A regional limb-fitting clinic needs a right leg prosthesis for active people who have lost the leg above the knee. It fits each leg, lends it out for years, and services and repairs it at its own cost. Its technicians must therefore adjust, retighten and exchange modules with hand tools.

The wearer walks at changing speeds, goes down stairs step over step, sits, kneels and cycles. The knee must not give way when he stands or stumbles, yet it must swing freely at the next step. For cycling he must be able to free it by hand, and it must then stay free. He may be away from mains power for days, in rain and street dirt.

The leg must take the clinic's stock: size 27 feet and fittings with the standard four-sided pyramid on a 50 mm sphere (M8 set screws), 30 mm tube, and M36 x 1.5 socket fittings. Each wearer's stump is scanned.

The maker is a small precision machine shop. It has no money for casting or forging dies, and no skilled laminators. This is an upper-middle-priced product: cost matters, but less than a fall.

| Target | Value |
|---|---|
| Legs a year | 400 |
| Wearer | up to 100 kg |
| Static proof load down the leg | 5,160 N |
| Static proof load on heel or toe alone | 2,240 N |
| Moment resisted by the knee on stairs | 60 N m |
| Twist without slip (ISO 10328) | 50 N m |
| Knee bend | at least 105° |
| Knee centre above floor, in the shoe | 580 ± 10 mm |
| Width across the knee | at most 80 mm |
| Alignment, in pitch and in roll | at least ±6° |
| Mass with shoe and sock | at most 4.5 kg |
| Air temperature | −10 to 45 °C |

**Design reasoning**

**What the leg has to carry**

The toe load governs. The foot's toe pad lies 163.3 mm ahead of the tube, so 2,240 N gives 2,240 × 0.1633 = 366 N m along the shin. Ordinary steps I take as 120 N m. The heel pad is 32 mm behind the tube, and a load there tries to fold the knee. The knee therefore needs a hard stop one way and a strong brake the other.

**Passive, not motorised**

A motor that gives 60 N m at a swing speed of 300°/s (5.2 rad/s) has to deliver about 310 W, and it needs a battery that lasts for days. That fits neither the mass limit nor the trips away from mains. The hip can drive the swing, so the knee only has to resist. There is no supply, sensor, cable or hose.

**A knee that stands firm and still lets go**

A single hinge is simpler. Set well back it is stable, but its turning centre stays at knee height, and the wearer needs more hip effort to control it at heel strike. I choose a four-bar. Two front links of 183 mm and a rear link of 91 mm point at a centre 75 mm above the knee shaft and 13 mm behind the tube's axis. The socket's load line passes 21 mm ahead of that centre, so 1,000 N of body weight holds the knee straight with 21 N m.

The thigh bends 120° before the rear link's arms lie on the head's back. Two NBR bumpers take the first contact.

The front links are 5.5 mm thick and stand outside the 54 mm head. Over the pivot caps the knee is 71 mm wide. The links crank inward by 5 mm each toward the chassis.

**The straight stop, which is also a trigger**

Two cheeks on the head meet the rear link's arms. The arms turn about 1.7 times as fast as the thigh. The toe load's 395 N m about the turning centre thus becomes 395 / 1.7 / 0.033 = 7 kN on the cheeks' lands.

Ahead of that hard contact sit two polyurethane pads. They let the knee go slightly past straight at toe-off, and that movement frees it for the swing. The release should come at about 38 N m, against 24 N m in upright standing, 3 of them from the damper's gas. An M5 screw behind each pad sets it to the wearer.

**The brake between the links**

The damper stands between chassis and rear link. Its arm is 24 mm at the straight knee, so 60 N m is 2.5 kN. Gas at that load would be a spring, so the brake is oil. A 22 mm bore gives 66 bar.

A valve in the piston shuts under a bending load, and the oil must then pass the stance needle. Screwed shut, that needle locks the knee. A relief valve opens at 150 bar, which caps the rod at 5.7 kN. The heel load asks 2,240 × 0.018 = 40 N m, or 1.7 kN.

For the swing, a small pendulum in the rod props the valve open once the rod has risen 1.0 of the 1.6 mm available past straight. A second needle then meters the flexion. On the way back the piston covers five of six ports one by one, which slows the shin, and a ring outside throttles them. For cycling, a wire lever turns a cam that holds the pendulum in place. Ball detents keep it there.

The rod's volume goes into an accumulator under 14 bar of nitrogen. That pushes the rod out with 1.4 MPa × 78.5 mm² = 110 N and helps to straighten the knee.

The rod eye shares the rear link's upper pin. This saves a pivot, but the damper's arm shrinks as the knee folds: 18 mm at 60°, 10.6 at 80°, and nothing at about 110°.

**Pivots**

The front pins are 12 mm and the rear ones 10 mm, of case-hardened 16MnCr5, ground and chromed. Most run in sealed needle bearings. The upper rear pin takes the damper's full 5.7 kN over the 12 mm width of the rod eye, so it runs in PTFE-lined bushes: 5,700 / (10 × 12) = 48 MPa in the rod eye.

**Tube and alignment joints**

The tube is 30 × 2 mm in 7075-T6. The toe load bends it to 366,000 / 1,155 = 317 MPa. A 1 mm wall would see about 570 MPa, above the alloy's yield.

There are three pyramid joints, at ankle, shin and socket, each with ±7°. The M10 bolt behind the shin pyramid holds 36 kN, which keeps its 36 mm base shut to 195 N m. Under the toe load one edge opens, but the bolt needs only 366 / 0.018 = 20 kN.

The tube clamp is slit and drawn shut by one M5 bolt, close to the tube so that it squeezes the band and does not pry the lug. At 6 N m it pulls about 6 kN. The band hinges opposite the slit, so the tube is gripped with 6 × 36.5 / 17.5 = 12.5 kN, which holds 12.5 × 0.2 × 30 = 75 N m of twist at a friction of 0.2.

The band is 4.9 mm thick. At 2.9 mm it would be close to yield at the lug's root at 6 N m, about four fifths of that in bending and the rest in tension. The thicker band is 2.8 times as strong in bending and 1.7 times in tension, so it yields at about 6 / (0.8 / 2.8 + 0.2 / 1.7) = 15 N m. A careless pull on the key stretches the M5 bolt first, at about 13 N m.

**The socket**

Every socket differs, and lamination needs hands that the shop lacks. I print it in PA12 from the scan, with 4 mm between its outside and the liner. A thread in nylon would creep loose under these loads. Six M5 bolts therefore draw its 31 mm floor between an aluminium plate and the anchor. On bare nylon they could be tightened to only 2 N m, about 2 kN. That is barely more than the 2 × 120 / (6 × 0.0225) = 1.8 kN from a step, and the toe load would open the joint. Each bolt therefore stands in an aluminium sleeve and is tightened to 7 N m, about 7 kN, against 2 × 366 / (6 × 0.0225) = 5.4 kN from the toe load. The sleeves are 0.05 mm shorter than the floor, so that the plate still grips the nylon.

A floor of 21 mm would see an estimated 43 MPa under the toe load, and PA12 breaks at about 48. At 31 mm, with wider holes for the sleeves, it sees about 43 × (21 / 31)² × 108 / 93 = 23 MPa. A sealed cap over the bolt heads comes out by one screw, so they can be checked.

**How 400 a year are made**

Without dies, the head, links and chassis are milled from 7075-T6, with pockets that open to a cutter. The damper's round pieces are turned, and most are drilled as well. Its housing is anodised aluminium, its piston bronze and its rod chromed 42CrMo4. Knee cap and stop pads are small TPU mouldings. Foot, titanium fittings, liner, bearings, seals and screws are bought.

**Building and servicing it**

The plunger enters the sleeve from its foot, so that the piston ring never crosses a port. The base is pinned to the housing, the needles and sleeve follow, then adjuster, gland and rod eye. Oil goes in under vacuum and gas last.

The damper and rear link are pinned to the chassis, then the head, and the front links close the sides. Foot, shin, knee and socket join by set screws, so a technician can exchange any module with a hex key. Both needles and the ring are reached from outside.

The damper covers the shin pyramid's M10 bolt. The rear pins are therefore slip fits held by their caps: with the cap screws out they slide free, and the damper comes off the bolt. Pressed in, they would need a bench press.

**Check against the brief**

- Wearer of 100 kg and the proof loads: to be tested. The tube and M10 bolt figures above leave margin. The socket's M5 bolts hold 7 / 5.4 = 1.3 times what the toe load asks, and the printed socket floor is at about half of what breaks PA12. The floor's strength, and whether it stays tight between plate and anchor as the nylon creeps, are to be tested.
- Years on loan: not shown. A step bends the tube to 120,000 / 1,155 = 104 MPa, but fatigue at the clamp's slit, the links' eyes and the socket floor is still to be worked out, then proved in ISO 10328's cyclic test.
- 60 N m on stairs: missed past 80° of bend. Up to there it holds; at 90° about 40 N m remain. This is the price of the shared pin, and past 110° the gas helps to keep a folded knee bent. The rod eye needs its own pin, placed to keep the arm well above 60 / 5.7 = 10.5 mm as far as stairs bend the knee. The stroke may grow, and room for a longer damper, and for the new pin beside the rear link's, is still to be checked.
- No collapse in a stumble: missed in early swing. While the knee still bends, the pendulum holds the valve open; the brake returns once the knee starts to extend. A release that feels weight come back onto the foot must let the valve shut even then, except when the cycling lever is set. It must ignore the weight still leaving the toe at toe-off, or the knee would not swing; it has to be worked out and tested.
- Standing: missed after a lean forward. With the gas's 3 N m, 1,000 N trips the release 35 mm ahead of the turning centre, only 14 mm ahead of the upright load line. If the weight then shifts to the heel, the knee has no stance brake. The new release must also answer weight that moves from toe to heel without leaving the foot.
- Free knee for cycling: the lever gives it; whether the detents keep it is to be tested.
- Free swing at changing speeds: to be tested from slow to fast walking.
- Twist of 50 N m: to be tested. The estimate is lowest at the socket thread, at 60 N m with the loosest fit. The tube clamp should outlast its bolt under a careless pull on the key; that too is to be tested.
- Knee bend: met, 120°, or 106° with the socket and shin joints both tilted 7° against it.
- Knee centre: met, 583 mm; the tube is cut to suit.
- Width: met, 71 mm over the caps.
- Alignment: met, ±7° in pitch or roll at each joint.
- Mass: not shown. An estimate of 4.2 kg leaves only 0.3 kg below the limit, so the pieces must be summed and the leg weighed before release. The estimate is above my own budget of 3.65 kg.
- Temperature: to be tested. The volumes suffice: the accumulator has 0.8 ml in reserve for cold oil, enough for 50 K, and 1.5 ml for hot oil at full bend. Damping in the cold is to be tested.
- Rain and dirt: seals are fitted, to be tested.
- Hand-tool service: met for adjustment, module exchange and retightening the shin pyramid's M10 bolt. Wear in the rear pins' slip fits is to be tested.
- Cost, and shop hours for 400 a year: not costed.

The pads' stiffness is a handbook value, so the swing release needs a bench test. The pads will also settle and need resetting.

**Where this leg can still drop its wearer**

In early swing, after a lean onto the toe, on stairs past 80°, and at the socket floor until its tests are passed. The model that follows has neither the release that feels weight nor the rod eye's own pin yet. Both hold up the leg's release to the clinic.

design.py (build123d, millimetres) builds the pieces and their assembly, and ends with product, the parts list, where each made piece names the folder of its shop programs. Its other words: bodies: what moves as one, the first standing still; joins: how the copies of a body hold; joints: a tree, each at 0 in the pose drawn; holds_by: the pair that keeps a setting, or hand, or load; stops: copies that meet at the end of a range; loops: pins that close a linkage; followers: pushed along until they touch; springs: their two ends; order: each copy with the way it comes from, and how far; show: about six seconds of the product at work; stands: false if it is held, hung or bolted down; prop: only held or worked on; bends: pressed aside as the other moves; in_place: wound, tied or threaded where it sits; carries: the load of its use; yearly: how many are made in a year; spec: the ratings, loads, sizes and flows of such a product; drives: what moves each axis; tools: tool points with their payload. Part 1 of 4:

FILE: design.py
"""Right above-knee leg prosthesis: socket, four-bar hydraulic knee, shin tube and spring foot, in a sock and a loafer.

The wearer faces -y, his outer side is -x, and the shin tube stands on the z axis.
"""
import math
from bisect import bisect
from functools import cache
from itertools import accumulate

from build123d import *


# ---------------------------------------------------------------- the skeleton, as (y, z)
KNEE = (4, 583)  # knee shaft: head to front links
SHIN = (-19, 401)  # front links to chassis
CRANK = (28, 593)  # head to rear link and rod eye
CALF = (48, 504)  # rear link to chassis
TRUNNION = (4, 430)  # damper to chassis
KNEE_TURN = 128  # head against front links; the thigh has then bent 120 against the shin
KNEE_OVER, STROKE_OVER = 5.5, 1.6  # past straight at toe-off: the head (3.9 of the thigh) and the damper
HEAD_TOP_Z, CHASSIS_Z, ANKLE_Z = 611, 385, 118  # the faces that carry the three pyramids
SOCKET_Y = -8  # the load line lies 12 ahead of the knee shaft, and 21 ahead of where the links point
TOE_OUT = 4
ALIGN = 7  # tilt of each pyramid joint, either way
PLAY, SIDE_PLAY, LEAD = 0.05, 0.12, 0.4  # an end gap; the play on each side of a pivot; lead-in chamfer of a seat


def sin(degrees):
    return math.sin(math.radians(degrees))


def cos(degrees):
    return math.cos(math.radians(degrees))


def tan(degrees):
    return math.tan(math.radians(degrees))


def less(p, q):
    return (p[0] - q[0], p[1] - q[1])


def heading(p, q):
    return math.degrees(math.atan2(q[1] - p[1], q[0] - p[0]))


def polar(p, r, degrees):
    return (p[0] + r * cos(degrees), p[1] + r * sin(degrees))


def rear_link_turn(knee):
    """How far the rear link has turned against the head at this angle of the knee."""
    shin = polar(KNEE, LINK_LENGTH, heading(KNEE, SHIN) + knee)
    frame, span = math.dist(SHIN, CALF), math.dist(CRANK, shin)
    return heading(CRANK, shin) + math.degrees(math.acos((FORK_L**2 + span**2 - frame**2) / (2 * FORK_L * span))) - heading(CRANK, CALF)


# The damper's arm is 24 when straight, 27 at 20 degrees of the thigh, 18 at 60, 14 at 70 and 10.6 at 80. Past 110 it helps to keep a folded knee bent.
LINK_LENGTH = math.dist(KNEE, SHIN)
FORK_L, FORK_LEAN = math.dist(CALF, CRANK), heading(CALF, CRANK) - 90
DAMPER_LENGTH = math.dist(TRUNNION, CRANK)
DAMPER_LEAN = 90 - heading(TRUNNION, CRANK)
FOLD, STOP_TILT = rear_link_turn(KNEE_TURN), -rear_link_turn(-KNEE_OVER)

# ---------------------------------------------------------------- pyramid joints: the modular standard, a four-sided pyramid on a 50 mm sphere
DOME_R, DOME_SUNK = 25, 12.5  # the sphere's centre lies this far behind the pyramid's base
PYRAMID_D, FLANGE_D, FLANGE_T = 36, 50, 3
PYRAMID_H, PYRAMID_TOP, PYRAMID_STUB_D, PYRAMID_SLOPE, PYRAMID_ROOT = 22.1, 16.3, 20, 8, 1.5
SPIGOT_D, SPIGOT_PLAY, SPIGOT_ROOM = 16, 0.1, 0.3
SHIN_BOLT = dict(d=10, length=20, core=8.5, clear=11, grip=9, tap=13.5, drill=16, spigot=8)  # 36 kN keep the joint shut to 195 N m, and a step asks 120
KNEE_BOLT = dict(d=8, length=16, core=6.8, clear=9, grip=7, tap=11, drill=13, spigot=5)  # 22 kN keep the wider flange shut to 150 N m
SHIN_BOLT_ROOM = 17
DOWEL_D, DOWEL_L, DOWEL_R, DOWEL_IN, DOWEL_SEAT, DOWEL_SLIP = 4, 10, 13, 4, 3.97, 4.1  # clocks the pyramid
RECEIVER_GAP, RECEIVER_BORE = 7, 27.2  # from the pyramid's base to the receiver's face
SET_D, SET_L, SET_Z = 8, 14, 15.8  # the set screws bear this far above the pyramid's base
SET_PITCH, SET_BACK, SET_OUT = 1.25, 5, 16  # how far they are backed off to align the joint, and to come out
SET_R = PYRAMID_TOP / 2 - (PYRAMID_H - SET_Z) * tan(PYRAMID_SLOPE)
NECK_Z = math.sqrt(DOME_R**2 - (PYRAMID_STUB_D / 2) ** 2) - DOME_SUNK
NECK_R = PYRAMID_TOP / 2 - (PYRAMID_H - NECK_Z) * tan(PYRAMID_SLOPE)

# ---------------------------------------------------------------- shin tube and its adapters: 30 mm modular tube
TUBE_D, TUBE_WALL, TUBE_EDGE, TUBE_BORE, TUBE_SEAT = 30, 2, 0.5, 30.15, 20  # the bore takes drawn tube 0.1 over size
CLAMP_L, CLAMP_RING_D, CLAMP_RING_TO, CLAMP_D = 52, 45, 13, 40  # the band is so thick that a careless pull stretches the pinch bolt first
ADAPTER_L, ADAPTER_RING_D, ADAPTER_RING_TO, ADAPTER_WAIST_D, ADAPTER_D = 54, 42, 26, 36, 39
ADAPTER_GROOVE = (40.8, 23.5, 1.5)  # root, middle and width of the line round the ankle adapter
LUG_W, LUG_H, LUG_R, LUG_FILLET = 24, 12, 27.5, 10
PINCH_D, PINCH_L, PINCH_HOLE, PINCH_R, PINCH_SEAT, PINCH_CBORE = 5, 16, 5.5, 19, 8, 9  # the bolt lies close to the tube, so that it draws the band shut without prying the lug
SLIT_W, SLIT_SAW, SLIT_SAW_Y, SLIT_END = 2, 60, 36, TUBE_SEAT + 1.5  # the slit runs down to the tube's ledge
TUBE_Z = ANKLE_Z + RECEIVER_GAP + TUBE_SEAT
TUBE_L = CHASSIS_Z - RECEIVER_GAP - TUBE_SEAT - TUBE_Z

# ---------------------------------------------------------------- pivots
FRONT_PIN_D, FRONT_NEEDLE_D, FRONT_NEEDLE_L = 12, 16, 14  # HK1214-2RS
REAR_PIN_D, REAR_NEEDLE_D, REAR_NEEDLE_L = 10, 14, 12  # HK1012-RS with its seal outboard
BUSH_D, BUSH_FLANGE_D, EAR_BUSH_L = 12, 18, 12  # the crank pin takes the damper's 5.7 kN in PTFE-lined bushes, at 48 MPa
FRONT_SEAT_D, REAR_SEAT_D = FRONT_NEEDLE_D - 0.04, REAR_NEEDLE_D - 0.04  # the seats of drawn cups in light alloy
PIN_UNDER, NOSE_UNDER, BEARING_PLAY, PIN_SEAT_D = 0.01, 0.025, 0.03, REAR_PIN_D  # with their chrome the journals are h6, the noses f6; the rear pins slip in, and their caps hold them
PIN_TAP, PIN_BORE, PIN_CSK = 11, 4.2, 7
WASHER_T, WASHER_SPIGOT, FRONT_WASHER_D, REAR_WASHER_D = 1, 1, 20, 17
CAP_D, CAP_T, CAP_SUNK, CAP_SEAT_D = 15, 3.3, 1.5, 15.2
CAP_SCREW_D, CAP_SCREW_L, CAP_HOLE = 5, 12, 5.5
CSK_HEAD = 2.24  # ISO 10642: head over thread diameter

# ---------------------------------------------------------------- head and knee cap, about the knee shaft
HEAD_W, HEAD_TOP, HEAD_BOTTOM, HEAD_FRONT, HEAD_REAR = 54, HEAD_TOP_Z - KNEE[1], -11, -37, 11
HEAD_BROW, HEAD_CHIN, HEAD_THROAT, HEAD_EDGE, HEAD_ROUND, HEAD_RELIEF = 21, -29, -15, 1, 6.5, 0.6
HEAD_AXIS = SOCKET_Y - KNEE[0]
EAR_W, EAR_R, EAR_GAP, EAR_FILLET = 36, 10, 13, 6.1
EAR = less(CRANK, KNEE)
HEAD_POCKET = (24, 26, 5.5)  # width, length and corner
HEAD_FLANK, HEAD_FLANK_AT, HEAD_FLANK_DEEP = (38, 10), (-13, 19.5), 11  # a pocket in each side
HEAD_BOLT_SEAT = HEAD_TOP - KNEE_BOLT["spigot"] - KNEE_BOLT["grip"]
# The extension stop: two cheeks of the head reach down in front of the rear link's arms, which turn 1.7 times as fast as the thigh.
# A step's 120 N m put 2.3 kN on the stop and 2 kN on the calf pin; 2240 N on the toe put 7 kN on each.
CHEEK_L, CHEEK_W, CHEEK_GAP, CHEEK_FILLET = 37, 18, 31, 5.5  # down from the crank pin, and fore and aft at the end
CHEEK_LAND, CHEEK_BACK = 30, 0.5  # above its land a cheek stands back, so that the arm bears only at the long lever
# A pad in each cheek guards the swing release: standing gives 24 N m, the pendulum trips at 38, and from 55 the arms lie on the cheeks below the pads.
STOP_X, STOP_DOWN, STOP_POCKET = 21.5, 23, (16, 8.2)  # a pad is squeezed 25% at most, and then fills 80% of its pocket
STOP_PAD, STOP_T, STOP_DRAFT, STOP_FOOT, STOP_GRIP = (13.4, 5.6), 11, 1, 1, 0.15  # its foot grips the pocket's wall
# Behind each pad a set screw with a nylon patch moves a steel shoe. Half a turn shifts the trip by 7 N m; it is set to the wearer, and again when the pads have settled.
SHOE_T, SHOE_PLAY, SHOE_BACK, STOP_SCREW_D, STOP_SCREW_L, STOP_SCREW_WAY = 2.5, 0.15, 0.6, 5, 10, 13
# At full bend the rear link's arms squeeze two bumpers by 20%, then lie flat on the head's back, with the chassis 2 short of the socket.
BUMPER_PAD, BUMPER_POCKET, BUMPER_T, BUMPER_SUNK, BUMPER_X, BUMPER_UP = (8, 5), (10, 7), 4, 3.2, 21.8, 8.5
KNEE_CAP_TOP = (64, -50, -22)  # width, front and rear edge
KNEE_CAP_BOTTOM = (58, -37, -18.5)
KNEE_CAP_LIP, KNEE_CAP_ROUND, KNEE_CAP_GAP = 4.5, 4, 0.2
KNEE_CAP_WALL, KNEE_CAP_RIB = 4, 3
KNEE_CAP_SCREWS = [(x, -24) for x in (-19, 19)]
KNEE_CAP_SCREW_D, KNEE_CAP_SCREW_L, KNEE_CAP_HOLE, KNEE_CAP_TAP, KNEE_CAP_DRILL = 4, 12, 4.5, 9, 11.5

# ---------------------------------------------------------------- links
LINK_W, LINK_T, LINK_EDGE = 20, 5.5, 0.8
LINK_CRANK, LINK_CRANK_FROM, LINK_CRANK_TO, LINK_BLEND = 5, 32, 14, 12  # the crank, measured back from the lower eye
LINK_X = HEAD_W / 2 + WASHER_T + SIDE_PLAY
FORK_W, FORK_GAP = 49, EAR_W + 2 * (WASHER_T + SIDE_PLAY)
BRIDGE_AT, BRIDGE_H, BRIDGE_FACE, BRIDGE_FILLET = 12, 7, -2, 3  # it ties the arms just above the lower eye

# ---------------------------------------------------------------- chassis, about the middle of its bottom face
CHASSIS_W, CHASSIS_EDGE, CHASSIS_FILLET = 36, 2, 5.5
FRONT_EYE, MID_EYE, TOP_EYE = (less(p, (0, CHASSIS_Z)) for p in (SHIN, TRUNNION, CALF))
EYE_R, TOP_EYE_R, BOSS_D, WAIST = 12.5, 10.5, 20, 7  # the waist sets the front pivot's barrel off from the trunnion's
FRONT_BOSS_W = HEAD_W - 2 * LINK_CRANK
SOLE_REAR, SHIN_BOLT_SEAT = 20, SHIN_BOLT["spigot"] + SHIN_BOLT["grip"]
SPINE_FRONT, SPINE_REAR, SPINE_FROM, SPINE_TO, SPINE_NOSE, SPINE_NECK = 12, 38.5, -4, 60, 8, 76  # behind the damper's axis, and along it
SPINE_BEND, BACK_ROUND, BACK_ROUND_TO, BACK_PROUD = 40, 10, 54, 0.1
CHANNEL = (29, 21, -18, 98)  # width, floor, from and to, along the damper
HOLLOW = (27, 34, -3, 62)
CHANNEL_CORNER = 6.5

# ---------------------------------------------------------------- damper: twin tube, swing and stance; stations run up its axis from the trunnion
# Stance: the valve in the piston shuts, and oil leaves under it past the stance needle into the jacket.
# The piston's relief valve opens at 150 bar: 100 N m at 60 degrees, 80 at 70 and 60 at 80.
# Swing flexion: the stance valve is propped, and the rod's volume leaves the jacket past the swing needle into the accumulator.
# A second relief valve beside that needle opens at 55 bar, so swing flexion adds 13 N m at most, and the jacket stays under 90 bar.
# Extension: oil leaves above the piston by the ports and the ring's throttle, and check valves let it back under the piston past both needles.
BORE, ROD_D, ROD_PLAY, STROKE, RELIEF_BAR = 22, 10, 0.05, 33.2, 150
BASE_D, BARREL_D, RING_D = 28, 35, 36
BASE_END, BARREL_AT, BARREL_TAPER, RING_AT, GLAND_AT = -11, 19, 2.5, 81, 102
GAS_AT, BULKHEAD_AT, SLEEVE_AT, PISTON_AT = 10, 29, 42.5, 86.7
SLEEVE_THREAD, GLAND_THREAD, FINE_PITCH = 26, 24, 1  # sleeve and gland are set with threadlocker
ROD_THREAD, EYE_THREAD, ROD_PITCH = 8, 6, 0.75  # both set with threadlocker, the rod held in a split soft clamp; the stance load goes through the shoulders
RELIEF, GLAND_RELIEF, INNER_RELIEF, ROD_RELIEF = 1.4, 1.6, 2, 1.2  # the fine threads' reliefs: off the diameter, and their widths
BASE_PIN_D, BASE_PIN_L, BASE_PIN_AT, BASE_PIN_SEAT = 2.5, 16, 23, 2.48  # two tangent pins hold the base, and clock the needles to the trunnion
BASE_SEAL_AT, BASE_SEAL_D, SEAL_W, SMALL_GROOVE = 26.5, 30.3, 2.1, 1.4  # grooves for O-rings of 1.5 and of 1 mm
SLEEVE_GRIP, SLEEVE_LEAD, SLEEVE_SLOT = 7, 1.5, (3, 1.5)  # the piston enters at the foot, so its ring crosses no port; the slots take a spanner
SLEEVE_SEAL_D, SLEEVE_LAND, SLEEVE_LAND_PLAY = 26.2, 2.5, 0.06  # an O-ring in the sleeve's relief keeps the stance pressure from the jacket, and a close land backs it
SLEEVE_LEDGE, SEAL_LEAD = SLEEVE_GRIP + INNER_RELIEF + SLEEVE_LAND - 0.1, (0.35, 0.9)  # an O-ring's lead-in, wide and long
PISTON_D = BORE - 0.08
BAND_AT, BAND_W, BAND_DEEP = 37, 2, 0.3
JACKET_D, RETURN_D, RETURN_R, OIL_WAY, SWING_WAY = 32, 1.8, 14.9, 2, 2.05  # the jacket, its three ways down, and the needles' reamed seats
NEEDLE_AT, NEEDLE_Y, NEEDLE_BORE, NEEDLE_THREAD, NEEDLE_PITCH, NEEDLE_TAP, NEEDLE_DRILL = 33.3, 5, 4.2, 6, 0.75, 6.7, 11.1
NEEDLE_TIP_X, NEEDLE_SEAT_X, NEEDLE_FEED_X = -2.8, -0.6, 0.9
NEEDLE_D, NEEDLE_L, NEEDLE_LAND, NEEDLE_SEAL, NEEDLE_SEAL_D = NEEDLE_BORE - 0.05, 19, 5.2, 6.6, 2.6
NEEDLE_TAPER = [(1, 0), (1.9, 0.9), (1.99, 1.7), (2.7, 2.3), (2.7, NEEDLE_LAND)]  # diameter and station: a nose, the slow taper that meters, and a cone that shuts on the seat's edge
NEEDLE_COLLAR, NEEDLE_NECK, NEEDLE_SLOT = (5.1, 10), (3, 11.2, 15.1), (0.8, 1.2)
STANCE_SHUT, SWING_SHUT, NEEDLE_OUT = -81, -94, 540  # shut, the stance needle locks the knee, with 0.5 of travel to spare; one pin through both necks keeps their seals in their bores
NEEDLE_PIN_D, NEEDLE_PIN_L, NEEDLE_PIN_UP, PIN_SPRING = 2, 20, 2.6, 0.06  # a coiled pin is that much over its hole
NEEDLE_PIN_X = NEEDLE_TIP_X + NEEDLE_NECK[1] + NEEDLE_OUT / 360 * NEEDLE_PITCH + (NEEDLE_PIN_D + PIN_SPRING) / 2
CHECK_X, CHECK_BORE, CHECK_DEEP, CHECK_WAY, CHECK_BALL, CHECK_RING_T = -6.5, 5.5, 6.3, 2.2, 3, 2.2
CHECK_STEM_D, CHECK_LIFT = 1.7, 0.8  # the ring's stem guides the spring, and stops the ball well before the coils close
CHECK_OUTLETS, CHECK_OUTLET_D, CHECK_OUTLET_R = 4, 1.1, 1.75  # they lie outside the spring; 35 ml/s cost 2.3 bar
CHECK_SPRING = dict(wire=0.2, outer=2.4, active_coils=5, free_length=3.3)  # opens at 0.25 bar, which costs the extension 10 N
# Extension assist: nitrogen at 14 bar under the floating piston drives the rod out with 110 N, 2.6 N m at the straight knee, and with 220 N at full stroke.
GAS_BORE, RESERVE = 23, 2  # the rod's stroke takes 6.3 of the float's 10; the rest is room for oil 100 K warmer, and the reserve for 50 K colder
FLOAT_D, FLOAT_L, FLOAT_CROWN, FLOAT_POCKET, FLOAT_SEAL_D = GAS_BORE - 0.08, 7, 2.5, 17, 20.4
FLOAT_AT = BULKHEAD_AT - RESERVE - FLOAT_L
PLUG_D, PLUG_L, PLUG_FACE, PLUG_SEAL, PLUG_TAP, PLUG_CORE, PLUG_DRILL = 4, 5, 8, (6.4, 0.8), 6.1, 3.3, 7.2  # the filling screws for oil and gas
OIL_PLUG, GAS_PLUG = (0, 17, NEEDLE_AT), (0, 13.4, 7)
SLEEVE_D, SLEEVE_L = 27, GLAND_AT - SLEEVE_AT
# Over the last 25 degrees the piston's crown covers the ports one by one, and its ring reaches none.
# A swing of 8 rad/s then ends 0.4 past straight (0.85 with warm oil and the ring open), short of the 1.0 at which the pendulum trips.
PORTS = [(83.2, 1.5), (85.2, 1), (87.2, 0.6), (89.2, 0.5), (91.2, 0.4), (95, 0.4)]  # station and diameter
CROWN_H, CROWN_BORE = 6, 20.2
RING_SPIGOT, RING_SEAL, RING_NECK_D, RING_NECK, RING_FLOOR = 8.5, -3.5, 34.4, (4, 11), GLAND_AT - RING_AT - 3 * PLAY
RING_LIP, RING_TOP_D, RING_PLAY = 4.8, 34, 0.1  # the lip reaches up round the gland's seal
RING_H = RING_FLOOR + RING_LIP
THROTTLE_D, THROTTLE_OFF, THROTTLE_TO = 27.7, 0.25, 15  # the eccentric that throttles the ports
RING_SEAL_D, GLAND_SEAL = 29.6, 2  # two greased radial O-rings are squeezed 20%, and seal on one diameter, so that pressure doesn't lift the ring
RING_PIN_D, RING_PIN_L, RING_PIN_AT, RING_PIN_IN, RING_PIN_SEAT, RING_STEP = 1.5, 4, 73.5, 1.7, 1.55, 1.9  # stops the ring a quarter turn each way
FLUTES, FLUTE_D, FLUTE_DEEP = 24, 3, 0.6
GLAND_D, GLAND_RIM, GLAND_H, GLAND_TOP_D, GLAND_PLUG, PACKING_D = JACKET_D - RING_PLAY, 5, 8.8, 18, 6, 14
BUSH_L, ROD_SEAL_L, WIPER_L = 7, 3, 2.5
SPANNER_D, SPANNER_R, SPANNER_FLOOR = 2.5, 12, 2.5
PISTON_L, PISTON_RING, PISTON_GROOVE_D, CHAMBER_D, CHAMBER_DEEP, VALVE_WAY = 10, (6, 9), 19, 7.25, 8.7, 4
PISTON_HOLE_D, PISTON_HOLE_Y, PISTON_HOLE_DEEP = 2, 7, 2  # for a pin spanner
RELIEF_X, RELIEF_WAY, RELIEF_BORE, RELIEF_DEEP, RELIEF_SCREW_D, RELIEF_SCREW_L, RELIEF_TAP = 7.1, 1.2, 3.3, 8.8, 4, 2, 3.2
RELIEF_SPRING = dict(wire=0.6, outer=3, active_coils=3, free_length=4.8)  # 17 N, set on the bench by its screw
BYPASS_X, BYPASS_LEAN, BYPASS_FACE = -8, 30, (4.4, 1.3)  # the jacket's relief valve: the same ball, spring and screw on a wider seat, leaning up from the accumulator
EYE_W, EYE_SHANK, EYE_DROP, EYE_FACE, EYE_FILLET, EYE_TAP, EYE_DRILL = 12, 14, 19.6, 16, 4, 8.3, 9.6
ROD_L, ROD_TAIL, ROD_NOSE, ROD_BORE, ROD_LEAD = DAMPER_LENGTH - EYE_DROP - PISTON_AT, 5, 7.2, 3, 0.4
PISTON_SEAL = (PISTON_GROOVE_D - 0.3, BORE + 0.1, 2.2)  # bore, outside and width as sold
PISTON_TAP, VALVE_WAY_TO, ROD_CLEAR, ROD_CLEAR_TO = ROD_TAIL + 0.8, 2.5, 3.4, 34
SLOT_W, SLOT_FROM, SLOT_TO = 3, 0.8, 12.6  # the pendulum's room in the rod
SHUTTLE_D, SHUTTLE_T, SHUTTLE_BLADE, SHUTTLE_TIP_D, SHUTTLE_L = 5.6, 1.3, 2.8, 1.2, 9.7
SHUTTLE_LIFT = CHAMBER_DEEP - ROD_TAIL - SHUTTLE_T
PENDULUM_PIVOT, PENDULUM_T, PENDULUM_PIN, PENDULUM_HOLE, PENDULUM_SWING = (-0.6, 7), 2.5, 2, 2.15, 13
PIN_L, WEIGHT_AT, WEIGHT_D, WEIGHT_L = 8, (7, 2.4), 2.5, 6
SELECTOR_DROP, SELECTOR_D, SELECTOR_END, SELECTOR_HEAD, SELECTOR_SEAL = 10, 4, -5.3, (EAR_R + 0.1, 15), 4.8
SELECTOR_R, SELECTOR_HEAD_D, SELECTOR_SEAL_D, DISC_D, DISC_T = SELECTOR_D / 2 - 0.025, 6, 2.4, 10.5, 1.3
CAM_R, CAM_W, CAM_LIFT = 1.2, 2.6, 1.4  # an eccentric, on a dead centre at each end of its half turn
KEEPER_D, KEEPER_L, KEEPER_AT, KEEPER_GROOVE = 1.5, 10, (-3.2, 2.05), (2.5, 1.6)  # a spring pin in a half-round groove keeps the selector in, and is both its stops
DETENT_X, DETENT_BALL, DETENT_BORE, DETENT_SEAT, DETENT_FLOOR = 3.9, 2, 2.05, 1.5, 3.2
DETENT_SPRING = dict(wire=0.3, outer=1.9, active_coils=10, free_length=7.9)  # two balls at 4 N hold each mode against 6 N on the wire, besides the seal's drag
LEVER_D, LEVER_HOLE, LEVER_LEG, LEVER_R, LEVER_RETURN = 2, 2.05, 9, 2.5, 2
PUSHROD_D, PUSHROD_AT, PUSHROD_NOSE, PUSHROD_SEAL, PUSHROD_SEAL_D = ROD_BORE - 0.05, 11.3, 2, 8, 1.5  # ground; the oil's 14 bar return it with 10 N, against 4 N of drag
PUSHROD_L = DAMPER_LENGTH - SELECTOR_DROP - (CAM_R - CAM_LIFT / 2) - PISTON_AT - PUSHROD_AT

# ---------------------------------------------------------------- socket, about the top of the anchor's collar
RECEIVER_D, RECEIVER_H, ANCHOR_THREAD, ANCHOR_PITCH, ANCHOR_GRIP = 44, 13, 36, 1.5, 11  # M36 x 1.5 socket thread
RECEIVER_NECK = (33.8, RECEIVER_H + 3)  # the thread's relief
ANCHOR_D, ANCHOR_H = 52, 16
ANCHOR_Z = HEAD_TOP_Z + RECEIVER_GAP + RECEIVER_H + ANCHOR_H
# Six through-bolts draw the socket's floor between a plate and the anchor's flange. They do the work of the fibres that tie a laminated anchor
ANCHOR_FLANGE_D, ANCHOR_TOP, ANCHOR_BORE, ANCHOR_RELIEF = 55.6, 10, 30, 2.5
SOCKET_BOLTS, SOCKET_BOLT_R = 6, 22.5
SOCKET_BOLT = dict(d=5, length=45, core=4.2, clear=5.6, tap=10.5, drill=12.5)
PLATE_Z, PLATE_T, RECESS_D, SOCKET_SLEEVE_D = 41, 5, 56, 8  # a sleeve round each bolt takes its 7 kN, under which the nylon would creep
WELL_D, WELL_FILLET, WELL_LEAD = 56.4, 1.5, (1, 59, 62)  # the plate's way in; it widens that much between two levels, for the cap's seal
COVER_D, COVER_Z, COVER_SEAL = 56, 52, (51.8, 55.5, 3.7)  # the cap over the bolts' heads, and its groove's root, middle and width
INSERT_D, INSERT_L, INSERT_ROOM = 5, 8, 2
LOCK_D, LOCK_L, LOCK_HOLE, LOCK_CBORE, LOCK_R, LOCK_Z, LOCK_SEAT, LOCK_TAP, LOCK_DRILL = 4, 12, 4.5, 7.6, 22, -10, 6, 7.1, 8.2
SKIRT_Z, SKIRT_NOTCH = -4, (44, 10, 50)  # the skirt covers the collar behind and at the sides; in front a notch bares the pinch screw
SOCKET_WALL, LINER_WALL, LINER_CUFF = 4, 3.5, 8
# z, outer side, inner side, front, back, fullness
SOCKET_ROWS = [(-13, -33, 33, -31, 30, 2.2), (-2, -34, 34, -32, 30.5, 2.2), (11, -36, 37, -39, 31.5, 2.1), (25, -39, 41, -55, 33, 2.1), (53, -44, 46, -72, 35, 2.1),
               (85, -54, 55, -85, 42, 2.1), (140, -67, 65, -96, 52, 2.1), (210, -79, 73, -107, 60, 2.2), (310, -90, 79, -117, 66, 2.3)]
LIMB_ROWS = [(58, -52, 53, -83, 40, 2.1), *SOCKET_ROWS[5:]]
LIMB_END = (23, "dome")
BRIM = [(-105, 290), (-70, 286), (-20, 258), (30, 234), (95, 228)]  # from the hip down to the crotch
VALVE_AT, VALVE_D, VALVE_BOSS_D = (60, -14, 90), 20, 30

# ---------------------------------------------------------------- foot, with x toward the toes and y toward the inner side
# A bought carbon foot, ISO 10328 P5: its 4480 N on the toe give 950 MPa in the keel, and on the heel 640 in the heel plate and 7 kN in each screw.
BLOCK_W, BLOCK_H, BLOCK_FRONT, BLOCK_REAR, BLOCK_HEEL, BLOCK_ROUND = 38, 41, 20, -42, 14, 12
BLOCK_RIM, BLOCK_SOLE, BLOCK_CORNER, KEEL_BOLT_X, KEEL_BOLT_D, KEEL_BOLT_HOLE = 4.5, 9, 4, (-26, -4), 8, 9
KEEL_T, KEEL_W, KEEL_KNEE, KEEL_SLOPE, KEEL_R, TIP_T, TIP_R = 10, 42, 35, 24, 50, 5, 70
TOE_W, TOE_END, TOE_ROUND, TOE_SPLIT = 60, 200, 20, (4, 45)
HEEL_T, HEEL_W, HEEL_APEX, HEEL_LAP, HEEL_SLOPE, HEEL_END_W, HEEL_END, HEEL_ROUND = 9, 50, 15, 81, 28, 40, -55, 18
FOOT_BOLT_AT, FOOT_BOLT_Y, FOOT_BOLT_D, FOOT_BOLT_HOLE = 67, 10, 6, 6.6  # down the keel's ramp
TOE_NEST, TOE_ROOF, HEEL_NEST, HEEL_CATCH, CATCH_T, NEST_PLAY = 160, 186, -25, -46, 4, 0.1  # where the shell closes in beside each pad, and over it
KEEL_Z = ANKLE_Z - BLOCK_H - KEEL_T
# x, outer side, inner side, bottom, top, fullness above and below, widest line
LAST = [(-68, -34, 34, -10, 84, (4.5, 3.2), 30), (-25, -38, 39, -8, 84, (4.5, 3), 30), (20, -42, 43, -6, 86, (4, 3), 30), (58, -45, 46, -6, 88, (2.7, 3), 28), (85, -49, 49, -5, 78, (2.5, 3), 26),
        (112, -53, 50, -5, 65, (2.6, 2.9), 25), (145, -53, 50, -4, 52, (3, 2.8), 23), (220, -46, 46, -1, 42, (3, 2.8), 21)]
LAST_ENDS = dict(start=(30, "heel"), end=(38, "toe"), fall=0.16)
UPPER_T, SOLE_T, SOCK_T, SHELL_T, SHELL_SOLE, SHELL_RIM, SLIP_T = 2.5, 8, 1, 4, 4.6, 66, 1
FLOOR_Z = SOLE_T + SOCK_T + SHELL_SOLE + SLIP_T
TOPLINE = [(-80, 69), (-45, 65), (-5, 56), (45, 54), (80, 58), (100, 62)]
TONGUE, TONGUE_W, STRAP, STRAP_T, STRAP_END = (58, 130), 66, (101, 123), 2.2, 27
APRON = [(104, -43), (140, -44), (178, -38), (202, -24), (210, 1), (202, 26), (178, 39), (140, 42), (104, 40)]
WELT_W, HEEL_TAB = 4, (44, 42)
SOLE_PODS, SOLE_POD_AT, SOLE_POD_PITCH, SOLE_POD_L, SOLE_POD_H, TOE_BUMPER = 3, 132, 24, 19, 19, (197, 15)  # the sole's pods wrap up the sides, and its tip up the toe
ROLL_STITCH, ROLL_PITCH, ROLL_FROM = 1.5, 7, 43  # two stitches part each end of the strap into three rolls
BIT_L, BIT_RING, BIT_WIRE, BIT_BARS = 66, (13, 18), 3, 5
# z, outer side, inner side, front, back, fullness
CUFF_ROWS = [(55, -26, 26, -62, 54, 3), (72, -26, 26, -56, 54, 3), (86, -25, 25, -38, 52, 3), (98, -23, 25, -28, 49, 3), (112, -25, 28, -28, 40, 2.6), (124, -24, 25, -25, 26, 2.1)]


# ================================================================ sketches and bodies that several pieces use
def corners(points):
    """A half section as (r, z, radius of the arc that ends there). A third number in a given point breaks that corner, a fourth is such a radius."""
    out = []
    for k, (r, z, *more) in enumerate(points):
        if more and more[0]:
            for other in (points[k - 1], points[(k + 1) % len(points)]):
                share = more[0] / math.dist((r, z), other[:2])
                out.append((r + (other[0] - r) * share, z + (other[1] - z) * share, 0))
        else:
            out.append((r, z, more[1] if len(more) > 1 else 0))
    return out


def half_section(points):
    points = corners(points)
    with BuildSketch(Plane.XZ) as sketch:
        with BuildLine():
            for a, b in zip(points, points[1:] + points[:1]):
                RadiusArc(a[:2], b[:2], b[2]) if b[2] else Line(a[:2], b[:2])
        make_face()
    return sketch.sketch


def turned(points):
    with BuildPart() as part:
        revolve(half_section(points), Axis.Z)
    return part.part


def ring(bore, outside, length, edge=0):
    return [(bore / 2, 0), (outside / 2, 0, edge), (outside / 2, length, edge), (bore / 2, length)]


def groove(d, root, middle, width):
    """Four points of a groove in an outside diameter, going up."""
    return [(d / 2, middle - width / 2), (root / 2, middle - width / 2), (root / 2, middle + width / 2), (d / 2, middle + width / 2)]


def hole(at, along, *steps, lead=0.0):
    """The room of a stepped hole: (diameter, depth) for each step, and a chamfer at its mouth."""
    with BuildPart(Plane(at, z_dir=along)) as room:
        for d, depth in steps:
            Cylinder(d / 2, depth, align=(Align.CENTER, Align.CENTER, Align.MIN))
        if lead:
            Cone(steps[0][0] / 2 + lead, steps[0][0] / 2, lead, align=(Align.CENTER, Align.CENTER, Align.MIN))
    return room.part


def pointed(d, depth, through):
    """The half section of a drilled hole along z whose 118 degree point opens into a smaller one."""
    return [(0, 0), (d / 2, 0), (d / 2, depth), (through / 2, depth + (d - through) / 2 / tan(59)), (0, depth + (d - through) / 2 / tan(59))]


def tangents(p, r, q, s):
    """The four points where the outer tangents touch two circles."""
    way, spread = heading(p, q), math.degrees(math.acos((r - s) / math.dist(p, q)))
    touch = lambda c, radius, side: (c[0] + radius * cos(way + side * spread), c[1] + radius * sin(way + side * spread))
    return [touch(p, r, -1), touch(q, s, -1), touch(q, s, 1), touch(p, r, 1)]


def near(vertices, *points):
    return [min(vertices, key=lambda v: math.dist((v.X, v.Y), p)) for p in points]


def section(x, y0, y1, z0, z1, above, below, mid, fall):
    """An outline across X: 2 is an ellipse, 4 nearly square. The top falls toward -y, as an instep does."""
    y, half, edges = (y0 + y1) / 2, (y1 - y0) / 2, []
    for high, power, tip in ((z1 - mid, above, fall), (z0 - mid, below, 0)):
        across = [math.copysign(abs(cos(k * 0.45)) ** (2 / power), cos(k * 0.45)) for k in range(401)]
        rise = [abs(sin(k * 0.45)) ** (2 / power) if 0 < k < 400 else 0 for k in range(401)]
        fine = [Vector(x, y + half * a, mid + high * r * (1 + tip * a)) for a, r in zip(across, rise)]
        run = [0, *accumulate((b - a).length for a, b in zip(fine, fine[1:]))]
        spots = [(bisect(run, s := run[-1] * k / 12) - 1, s) for k in range(1, 12)]
        points = [fine[0], *(fine[i] + (fine[i + 1] - fine[i]) * ((s - run[i]) / (run[i + 1] - run[i])) for i, s in spots), fine[-1]]
        ways = [Vector(0, 0, math.copysign(run[-1] / 12, way * high)) for way in (1, -1)]
        edges.append(Edge.make_spline(points, ways, parameters=list(range(13)), scale=False))
    return Wire(edges)


def rounded(row, depth, how):
    """Rows that close an end: a dome, an upright heel, or a blunt toe."""
    x, y0, y1, z0, z1, above, below, mid = row
    y, out = (y0 + y1) / 2, []
    for f in (0.12, 0.2, 0.3, 0.4, 0.5, 0.6, 0.7, 0.8, 0.87, 0.93, 0.97, 0.99, 1):
        fz = {"dome": f, "heel": 1 - 0.5 * (1 - f) ** 3, "toe": 1 - (1 - f) ** 2.5}[how]
        out.append((x + depth * (1 - math.sqrt(1 - f * f)), y + (y0 - y) * f, y + (y1 - y) * f, mid + (z0 - mid) * fz, mid + (z1 - mid) * fz, above, below, mid))
    return out


def even(rows, count):
    """Rows at even steps, on curves that pass through the given ones and never overshoot them."""
    steps = [math.hypot(b[0] - a[0], max(abs(v - u) for u, v in zip(a[1:5], b[1:5]))) for a, b in zip(rows, rows[1:])]
    rates = [[(v - u) / h for u, v in zip(a, b)] for a, b, h in zip(rows, rows[1:], steps)]
    slopes = [rates[0], *([2 * p * q / (p + q) if p * q > 0 else 0 for p, q in zip(a, b)] for a, b in zip(rates, rates[1:])), rates[-1]]
    out = []
    for i in range(count):
        s, k = i * sum(steps) / (count - 1), 0
        while k < len(steps) - 1 and s > steps[k]:
            s, k = s - steps[k], k + 1
        t, h = s / steps[k], steps[k]
        out.append([(1 + 2 * t) * (1 - t) ** 2 * a + t * (1 - t) ** 2 * h * p + t * t * (3 - 2 * t) * b + t * t * (t - 1) * h * q for a, b, p, q in zip(rows[k], rows[k + 1], slopes[k], slopes[k + 1])])
    return out


def body(rows, wall=0.0, start=None, end=None, fall=0.0, count=24, at=Plane.XY):
    """A smooth solid through rows along X, drawn in by wall. An end that isn't closed is cut square."""
    rows = [(*r[:5], *(r[5] if isinstance(r[5], tuple) else (r[5], r[5])), r[6] if len(r) > 6 else (r[3] + r[4]) / 2) for r in rows]
    pairs = [(rows[max(k - 1, 0)], rows[min(k + 1, len(rows) - 1)]) for k in range(len(rows))]
    rows = [(r[0], *(r[i] + wall * math.hypot(1, (b[i] - a[i]) / (b[0] - a[0])) * (1 if i % 2 else -1) for i in range(1, 5)), *r[5:]) for r, (a, b) in zip(rows, pairs)]
    if start:
        rows = rounded((rows[0][0] + wall, *rows[0][1:]), start[0] - wall, start[1]) + rows[1:]
    if end:
        rows = rows[:-1] + rounded((rows[-1][0] - wall, *rows[-1][1:]), wall - end[0], end[1])[::-1]
    return Solid.make_loft([at * section(*r, fall) for r in even(rows, count)])


def slab(z0, z1):
    return Solid.make_box(600, 600, z1 - z0, Plane((-300, -300, z0)))


# ================================================================ pyramid joints
def dome_section(d):
    """From the rim of a pyramid's base up to its axis."""
    rim = FLANGE_T if d > PYRAMID_D else math.sqrt(DOME_R**2 - (d / 2) ** 2) - DOME_SUNK
    shelf = [(d / 2, rim, 0.5), (math.sqrt(DOME_R**2 - (rim + DOME_SUNK) ** 2), rim)] if d > PYRAMID_D else [(d / 2, rim)]
    return [*shelf, (PYRAMID_STUB_D / 2, NECK_Z, 0, -DOME_R), (PYRAMID_STUB_D / 2, PYRAMID_H, 0.8), (0, PYRAMID_H)]


def pyramid_section(d, bolt):
    spigot = (SPIGOT_D - SPIGOT_PLAY) / 2
    return [(0, -bolt["spigot"]), (spigot, -bolt["spigot"], 0.5), (spigot, 0), (d / 2, 0, 0.3), *dome_section(d)]


PYRAMID_FACES = [Rot(0, 0, a) * Pos(NECK_R, 0, NECK_Z) * Rot(0, PYRAMID_SLOPE, 0) for a in range(0, 360, 90)]  # at their roots, with x out of the face


def pyramid_flank():
    """What one of the four faces takes off the stub."""
    with BuildPart() as room:
        with BuildSketch(Plane.XZ) as outline:
            Rectangle(PYRAMID_STUB_D / 2, PYRAMID_H, align=Align.MIN)
            fillet(near(outline.vertices(), (0, 0)), PYRAMID_ROOT)
        extrude(amount=PYRAMID_STUB_D, both=True)
    return room.part


def make_pyramid(d=PYRAMID_D, bolt=SHIN_BOLT):
    with BuildPart() as pyramid:
        revolve(half_section(pyramid_section(d, bolt)), Axis.Z)
        with Locations(*PYRAMID_FACES):
            add(pyramid_flank(), mode=Mode.SUBTRACT)
        add(hole((0, 0, -bolt["spigot"]), (0, 0, 1), (bolt["d"], bolt["tap"]), (bolt["core"], bolt["drill"])), mode=Mode.SUBTRACT)
        add(hole((0, DOWEL_R, 0), (0, 0, 1), (DOWEL_SLIP, DOWEL_IN + 0.5)), mode=Mode.SUBTRACT)
    return pyramid.part


def make_knee_pyramid():
    return make_pyramid(FLANGE_D, KNEE_BOLT)


def pyramid_seat(plane, bolt):
    """The room for a pyramid's spigot, bolt and dowel, under a face."""
    down = -plane.z_dir
    return [hole(plane.origin, down, (SPIGOT_D, bolt["spigot"] + SPIGOT_ROOM), (bolt["clear"], bolt["spigot"] + bolt["grip"]), lead=LEAD),
            hole(plane.from_local_coords((0, DOWEL_R)), down, (DOWEL_SEAT, DOWEL_L - DOWEL_IN + 1))]


SET_SCREWS = [Rot(0, 0, a) * Pos(SET_R, 0, SET_Z - RECEIVER_GAP) * Rot(0, 90 + PYRAMID_SLOPE, 0) for a in range(0, 360, 90)]  # at their tips, in a receiver
SEAT = [(RECEIVER_BORE / 2, math.sqrt(DOME_R**2 - (RECEIVER_BORE / 2) ** 2) - DOME_SUNK - RECEIVER_GAP), (math.sqrt(DOME_R**2 - (DOME_SUNK + RECEIVER_GAP) ** 2), 0, 0, DOME_R)]
RECEIVER_SECTION = [*SEAT, (RECEIVER_D / 2, 0, 1), (RECEIVER_D / 2, RECEIVER_H, 0.6), (RECEIVER_NECK[0] / 2, RECEIVER_H), (RECEIVER_NECK[0] / 2, RECEIVER_NECK[1]), (ANCHOR_THREAD / 2, RECEIVER_NECK[1]),
                    (ANCHOR_THREAD / 2, RECEIVER_H + ANCHOR_GRIP, 1), (RECEIVER_BORE / 2, RECEIVER_H + ANCHOR_GRIP, 0.5)]


def clamp_end(d, length):
    """The band that the lug is cut from, and the tube's bore."""
    return [(d / 2, length - LUG_H), (LUG_R, length - LUG_H, 1.5), (LUG_R, length, 1.5), (TUBE_BORE / 2, length, 0.6), (TUBE_BORE / 2, TUBE_SEAT), (RECEIVER_BORE / 2, TUBE_SEAT)]


CLAMP_SECTION = [*SEAT, (CLAMP_RING_D / 2 - 3.5, 0), (CLAMP_RING_D / 2, 8, 0, -11), (CLAMP_RING_D / 2, CLAMP_RING_TO), (CLAMP_D / 2, CLAMP_RING_TO + 9, 0, -24), *clamp_end(CLAMP_D, CLAMP_L)]
ADAPTER_SECTION = [*SEAT, (ADAPTER_RING_D / 2, 0, 1.2), *groove(ADAPTER_RING_D, *ADAPTER_GROOVE), (ADAPTER_RING_D / 2, ADAPTER_RING_TO),
                   (ADAPTER_WAIST_D / 2, ADAPTER_RING_TO + 9), *clamp_end(ADAPTER_WAIST_D, ADAPTER_L)]


SLIT_SAW_Z = SLIT_END + math.sqrt((SLIT_SAW / 2) ** 2 - (SLIT_SAW_Y - TUBE_BORE / 2) ** 2)
TUBE_SECTION = ring(TUBE_D - 2 * TUBE_WALL, TUBE_D, TUBE_L, TUBE_EDGE)


def lug_outline(d):
    with BuildSketch() as outline:
        Circle(d / 2)
        Rectangle(LUG_W, LUG_R + 1, align=(Align.CENTER, Align.MIN))
        fillet(outline.vertices().filter_by_position(Axis.Y, 1, d / 2), LUG_FILLET)
    return outline.sketch


def make_receiver(profile=RECEIVER_SECTION):
    with BuildPart() as receiver:
        revolve(half_section(profile), Axis.Z)
        with Locations(*[place * Pos(0, 0, 12) for place in SET_SCREWS]):
            Cylinder(SET_D / 2, 20, mode=Mode.SUBTRACT)
    return receiver.part


def make_tube_clamp(profile=CLAMP_SECTION, d=CLAMP_D, length=CLAMP_L):
    bolt = (d / 2, PINCH_R, length - LUG_H / 2)
    with BuildPart() as clamp:
        add(make_receiver(profile))
        with BuildSketch(Plane.XY.offset(length - LUG_H)):
            Circle(LUG_R + 2)
            add(lug_outline(d), mode=Mode.SUBTRACT)
        extrude(amount=LUG_H, mode=Mode.SUBTRACT)
        with BuildSketch(Plane.YZ):
            SlotCenterPoint((SLIT_SAW_Y, length), (SLIT_SAW_Y, SLIT_SAW_Z), SLIT_SAW)
        extrude(amount=SLIT_W / 2, both=True, mode=Mode.SUBTRACT)
        add(hole(bolt, (-1, 0, 0), (PINCH_CBORE, d / 2 - PINCH_SEAT), (PINCH_HOLE, d / 2), (PINCH_D, d)), mode=Mode.SUBTRACT)
    return clamp.part


def make_ankle_adapter():
    return make_tube_clamp(ADAPTER_SECTION, ADAPTER_D, ADAPTER_L)


def make_shin_tube():
    return turned(TUBE_SECTION)


# ================================================================ the four-bar
def seat(point, d, width):
    """A bearing seat across a piece, with a lead-in at each end."""
    return hole((-width / 2, *point), (1, 0, 0), (d, width), lead=LEAD) + hole((width / 2, *point), (-1, 0, 0), (d, width / 2), lead=LEAD)


def by_crank(lean, ahead, down):
    """A point of the head's side, from the crank pin, along a rear link that leans so."""
    return polar(polar(EAR, down, lean - 90), ahead, lean + 180)


def slot(length, width):
    with BuildSketch() as outline:
        SlotOverall(length, width, rotation=90)
    return outline.sketch


# The head's back leans as the rear link does at full bend, and the cheeks as it does on the stop.
HEAD_LEAN, CHEEK_LEAN = 180 - FOLD - FORK_LEAN, FORK_LEAN - STOP_TILT
HEAD_BACK = Plane((0, *polar(EAR, LINK_W / 2, 180 - HEAD_LEAN)), x_dir=(-1, 0, 0), z_dir=(0, cos(HEAD_LEAN), -sin(HEAD_LEAN)))
BUMPERS = [HEAD_BACK.location * Pos(x, BUMPER_UP, -BUMPER_SUNK) for x in (-BUMPER_X, BUMPER_X)]
STOP_FACE = Plane((0, *by_crank(FORK_LEAN, LINK_W / 2, STOP_DOWN)), x_dir=(-1, 0, 0), z_dir=(0, cos(FORK_LEAN), sin(FORK_LEAN)))  # the arms' front edges, with the knee straight
STOPS = [STOP_FACE.location * Pos(x, 0, -STOP_T) for x in (-STOP_X, STOP_X)]
STOP_FLOORS = [place * Pos(0, 0, -SHOE_T - SHOE_BACK) for place in STOPS]
CHEEK_END = [by_crank(CHEEK_LEAN, LINK_W / 2 + ahead, CHEEK_L) for ahead in (CHEEK_W, 0)]


def head_back(z):
    return (HEAD_BACK.origin.Y + (z - HEAD_BACK.origin.Z) * tan(HEAD_LEAN), z)


def head_outline():
    """The head's side, in (y, z)."""
    with BuildSketch() as outline:
        Polygon(head_back(HEAD_BACK.origin.Z), head_back(HEAD_TOP), (HEAD_FRONT, HEAD_TOP), (HEAD_FRONT, HEAD_BROW), (HEAD_CHIN, 0), (HEAD_THROAT, 0), *CHEEK_END,
                by_crank(CHEEK_LEAN, LINK_W / 2, CHEEK_LAND), by_crank(CHEEK_LEAN, LINK_W / 2 + CHEEK_BACK, 0), align=None)
        fillet(near(outline.vertices(), (HEAD_THROAT, 0), CHEEK_END[0], (HEAD_FRONT, HEAD_BROW)), HEAD_ROUND)
        fillet(near(outline.vertices(), (HEAD_FRONT, HEAD_TOP), (HEAD_CHIN, 0), CHEEK_END[1]), 2)
        fillet(near(outline.vertices(), head_back(HEAD_TOP)), 1.2)
        with Locations(EAR):
            Circle(LINK_W / 2 + HEAD_RELIEF, mode=Mode.SUBTRACT)
    return outline.sketch


def ear_outline():
    """The ear, with a fillet to the head's back above it and to the cheeks below."""
    slant, roots, centres = math.degrees(math.atan(CHEEK_BACK / CHEEK_LAND)), [], []
    for lean, ahead, down in ((CHEEK_LEAN + slant, (LINK_W / 2 + CHEEK_BACK) * cos(slant), 1), (-HEAD_LEAN, LINK_W / 2, -1)):
        reach = down * math.sqrt((EAR_R + EAR_FILLET) ** 2 - (ahead - EAR_FILLET) ** 2)
        roots.append(by_crank(lean, ahead, reach))
        centres.append(by_crank(lean, ahead - EAR_FILLET, reach))
    necks = [polar(EAR, EAR_R, heading(EAR, centre)) for centre in centres]
    with BuildSketch() as outline:
        with BuildLine():
            RadiusArc(roots[0], necks[0], EAR_FILLET)
            ThreePointArc(necks[0], polar(EAR, EAR_R, 0), necks[1])
            RadiusArc(necks[1], roots[1], EAR_FILLET)
            Polyline(roots[1], (HEAD_REAR, roots[1][1]), (HEAD_REAR, roots[0][1]), roots[0])
        make_face()
    return outline.sketch


def cheek_gap():
    """What is cut from between the cheeks, in (x, z)."""
    with BuildSketch() as gap:
        with Locations((0, HEAD_BOTTOM)):
            RectangleRounded(CHEEK_GAP, CHEEK_L - EAR_R, CHEEK_FILLET, align=(Align.CENTER, Align.MAX))
    return gap.sketch


def head_pocket():
    with BuildSketch() as outline:
        with Locations((0, HEAD_AXIS)):
            RectangleRounded(*HEAD_POCKET)
    return outline.sketch


def head_flank():
    with BuildSketch() as outline:
        with Locations(HEAD_FLANK_AT):
            SlotOverall(*HEAD_FLANK)
    return outline.sketch

def make_head():
    with BuildPart() as head:
        extrude(Plane.YZ * head_outline(), HEAD_W / 2, both=True)
        chamfer([e for f in head.faces().filter_by(Axis.X) for e in f.edges()], HEAD_EDGE)
        extrude(Plane.YZ * ear_outline(), EAR_W / 2, both=True)
        with Locations((0, HEAD_REAR, EAR[1])):
            Box(EAR_GAP, HEAD_W, HEAD_W, align=(Align.CENTER, Align.MIN, Align.CENTER), mode=Mode.SUBTRACT)
        extrude(Plane.XZ * cheek_gap(), HEAD_W, both=True, mode=Mode.SUBTRACT)
        add([seat((0, 0), FRONT_SEAT_D, HEAD_W), seat(EAR, BUSH_D, EAR_W)], mode=Mode.SUBTRACT)
        extrude(Pos(0, 0, HEAD_BOLT_SEAT) * head_pocket(), -HEAD_W, mode=Mode.SUBTRACT)
        for side in (-1, 1):
            extrude(Plane.YZ.offset(side * HEAD_W / 2) * head_flank(), HEAD_FLANK_DEEP, dir=(-side, 0, 0), mode=Mode.SUBTRACT)
        add(pyramid_seat(Plane((0, HEAD_AXIS, HEAD_TOP)), KNEE_BOLT), mode=Mode.SUBTRACT)
        for x, y in KNEE_CAP_SCREWS:
            add(hole((x, y, 0), (0, 0, 1), (KNEE_CAP_SCREW_D, KNEE_CAP_TAP), (3.3, KNEE_CAP_DRILL)), mode=Mode.SUBTRACT)
        for place in BUMPERS:
            extrude(place * slot(*BUMPER_POCKET), BUMPER_T, mode=Mode.SUBTRACT)
        for place in STOP_FLOORS:
            extrude(place * slot(*STOP_POCKET), SHOE_BACK + SHOE_T + STOP_T, mode=Mode.SUBTRACT)
            add(hole(place.position, -STOP_FACE.z_dir, (STOP_SCREW_D, STOP_SCREW_WAY)), mode=Mode.SUBTRACT)
    return head.part


def knee_cap_hole():
    head = CSK_HEAD * KNEE_CAP_SCREW_D / 2
    return [(0, -KNEE_CAP_LIP), (head, -KNEE_CAP_LIP), (KNEE_CAP_HOLE / 2, head - KNEE_CAP_HOLE / 2 - KNEE_CAP_LIP), (KNEE_CAP_HOLE / 2, 0), (0, 0)]


def knee_cap_room():
    """What the head takes of the cap, and three pockets that core out the pad between ribs."""
    floor = lambda z: KNEE_CAP_BOTTOM[1] + (KNEE_CAP_TOP[1] - KNEE_CAP_BOTTOM[1]) * (z + KNEE_CAP_LIP) / (HEAD_TOP + KNEE_CAP_LIP) + KNEE_CAP_WALL
    low, high, width = 1, HEAD_TOP - KNEE_CAP_WALL, (HEAD_W - 2 * KNEE_CAP_RIB) / 3
    with BuildPart() as room:
        with BuildSketch(Plane.YZ):
            Polygon((0, 0), (0, HEAD_TOP + 1), (HEAD_FRONT - KNEE_CAP_GAP, HEAD_TOP + 1), (HEAD_FRONT - KNEE_CAP_GAP, HEAD_BROW), (HEAD_CHIN - KNEE_CAP_GAP, 0), align=None)
        extrude(amount=HEAD_W / 2 + KNEE_CAP_GAP, both=True)
        with BuildSketch(*[Plane.YZ.offset(k * (width + KNEE_CAP_RIB)) for k in (-1, 0, 1)]):
            Polygon((HEAD_CHIN, low), (HEAD_CHIN, high), (floor(high), high), (floor(low), low), align=None)
        extrude(amount=width / 2, both=True)
    return room.part


def make_knee_cap():
    with BuildPart() as cap:
        for z, (width, front, rear) in ((-KNEE_CAP_LIP, KNEE_CAP_BOTTOM), (HEAD_TOP, KNEE_CAP_TOP)):
            with BuildSketch(Plane.XY.offset(z)):
                with Locations((0, (front + rear) / 2)):
                    Rectangle(width, rear - front)
        loft(ruled=True)
        fillet(cap.faces().sort_by(Axis.Y)[0].edges(), KNEE_CAP_ROUND)
        add(knee_cap_room(), mode=Mode.SUBTRACT)
        with Locations(*KNEE_CAP_SCREWS):
            add(turned(knee_cap_hole()), mode=Mode.SUBTRACT)
    return cap.part


def link_face(z):
    """One cranked face of a front link, in (x, z)."""
    return [(-LINK_W, z), (LINK_LENGTH - LINK_CRANK_FROM, z), (LINK_LENGTH - LINK_CRANK_TO, z - LINK_CRANK), (LINK_LENGTH + LINK_W, z - LINK_CRANK)]


def link_side():
    with BuildSketch() as side:
        Polygon(*link_face(0), *link_face(LINK_T)[::-1], align=None)
        fillet(side.vertices().filter_by_position(Axis.X, 0, LINK_LENGTH), LINK_BLEND)
    return side.sketch


def link_outline():
    with BuildSketch() as outline:
        with Locations((LINK_LENGTH / 2, 0)):
            SlotCenterToCenter(LINK_LENGTH, LINK_W)
    return outline.sketch


LINK_EYES = [(0, 0, LINK_T), (LINK_LENGTH, 0, LINK_T - LINK_CRANK)]


def make_front_link():
    with BuildPart() as link:
        extrude(Plane.XZ * link_side(), LINK_W, both=True)
        extrude(link_outline(), LINK_W, both=True, mode=Mode.INTERSECT)
        chamfer([e for e in link.edges() if abs((e % 0.5).Z) < 0.9 and abs((e @ 0).Y + (e @ 1).Y) + abs((e @ 0.5).X - (e @ 0).X) > 1], LINK_EDGE)
        for eye in LINK_EYES:
            add(hole(eye, (0, 0, -1), (CAP_SEAT_D, CAP_SUNK), (REAR_PIN_D, LINK_T)), mode=Mode.SUBTRACT)
    return link.part


FORK_EYES = [(0, 0), (0, FORK_L)]


def fork_outline():
    """The rear link's side, in (y, z) about its lower pin."""
    with BuildSketch() as outline:
        with Locations((0, FORK_L / 2)):
            SlotCenterToCenter(FORK_L, LINK_W, rotation=90)
    return outline.sketch


def fork_gaps():
    """What is cut from between the arms below and above the bridge, in (x, z)."""
    with BuildSketch() as gaps:
        with Locations((0, BRIDGE_AT)):
            RectangleRounded(FORK_GAP, BRIDGE_AT + LINK_W, BRIDGE_FILLET, align=(Align.CENTER, Align.MAX))
        with Locations((0, BRIDGE_AT + BRIDGE_H)):
            RectangleRounded(FORK_GAP, FORK_L, BRIDGE_FILLET, align=(Align.CENTER, Align.MIN))
    return gaps.sketch


def make_rear_link():
    with BuildPart() as link:
        extrude(Plane.YZ * fork_outline(), FORK_W / 2, both=True)
        chamfer([e for f in link.faces().filter_by(Axis.X) for e in f.edges()], LINK_EDGE)
        for side in (-1, 1):
            for eye in FORK_EYES:
                add(hole((side * FORK_W / 2, *eye), (-side, 0, 0), (CAP_SEAT_D, CAP_SUNK), (PIN_SEAT_D, FORK_W / 2)), mode=Mode.SUBTRACT)
        extrude(Plane.XZ * fork_gaps(), FORK_W, both=True, mode=Mode.SUBTRACT)
        with Locations((0, BRIDGE_FACE, BRIDGE_AT)):
            Box(FORK_GAP, FORK_W, FORK_W, align=(Align.CENTER, Align.MAX, Align.CENTER), mode=Mode.SUBTRACT)
    return link.part


def by_damper(behind, along):
    """A point of the chassis's side, from the damper's axis."""
    return (MID_EYE[0] + behind * cos(DAMPER_LEAN) + along * sin(DAMPER_LEAN), MID_EYE[1] - behind * sin(DAMPER_LEAN) + along * cos(DAMPER_LEAN))


SPINE_KNEE = by_damper(SPINE_REAR, SPINE_FROM)
DAMPER_FLOOR = Plane((0, *MID_EYE), x_dir=(1, 0, 0), z_dir=(0, -cos(DAMPER_LEAN), sin(DAMPER_LEAN)))  # through the damper's axis, facing forward


def chassis_outline():
    """The chassis's side, in (y, z)."""
    nose, neck = by_damper(SPINE_FRONT + SPINE_NOSE, SPINE_TO), by_damper(SPINE_REAR, SPINE_NECK)
    waist, upper = tangents(FRONT_EYE, WAIST, MID_EYE, WAIST), tangents(nose, SPINE_NOSE, TOP_EYE, TOP_EYE_R)
    with BuildSketch() as outline:
        with Locations(FRONT_EYE, MID_EYE):
            Circle(EYE_R)
        with Locations(TOP_EYE):
            Circle(TOP_EYE_R)
        with Locations(nose):
            Circle(SPINE_NOSE)
        chin = polar(FRONT_EYE, EYE_R, 225)
        Polygon((chin[0] + chin[1], 0), (SOLE_REAR, 0), SPINE_KNEE, neck, upper[2], upper[3], by_damper(SPINE_FRONT, SPINE_TO), by_damper(SPINE_FRONT, 0), waist[2], waist[3], chin, align=None)
        fillet(near(outline.vertices(), SPINE_KNEE), SPINE_BEND)
        fillet(near(outline.vertices(), neck), BACK_ROUND)
        fillet(near(outline.vertices(), by_damper(SPINE_FRONT, 5), waist[2], waist[3]), CHASSIS_FILLET)
        fillet(near(outline.vertices(), (chin[0] + chin[1], 0), (SOLE_REAR, 0)), CHASSIS_EDGE + 1)
    return outline.sketch


def back_line():
    """The edge that is rounded off on each side of the spine, in (y, z), from below the piece."""
    start = (2 * SOLE_REAR - SPINE_KNEE[0], -SPINE_KNEE[1])
    with BuildLine() as line:
        FilletPolyline(start, SPINE_KNEE, by_damper(SPINE_REAR, BACK_ROUND_TO), radius=SPINE_BEND)
    return line.wire()
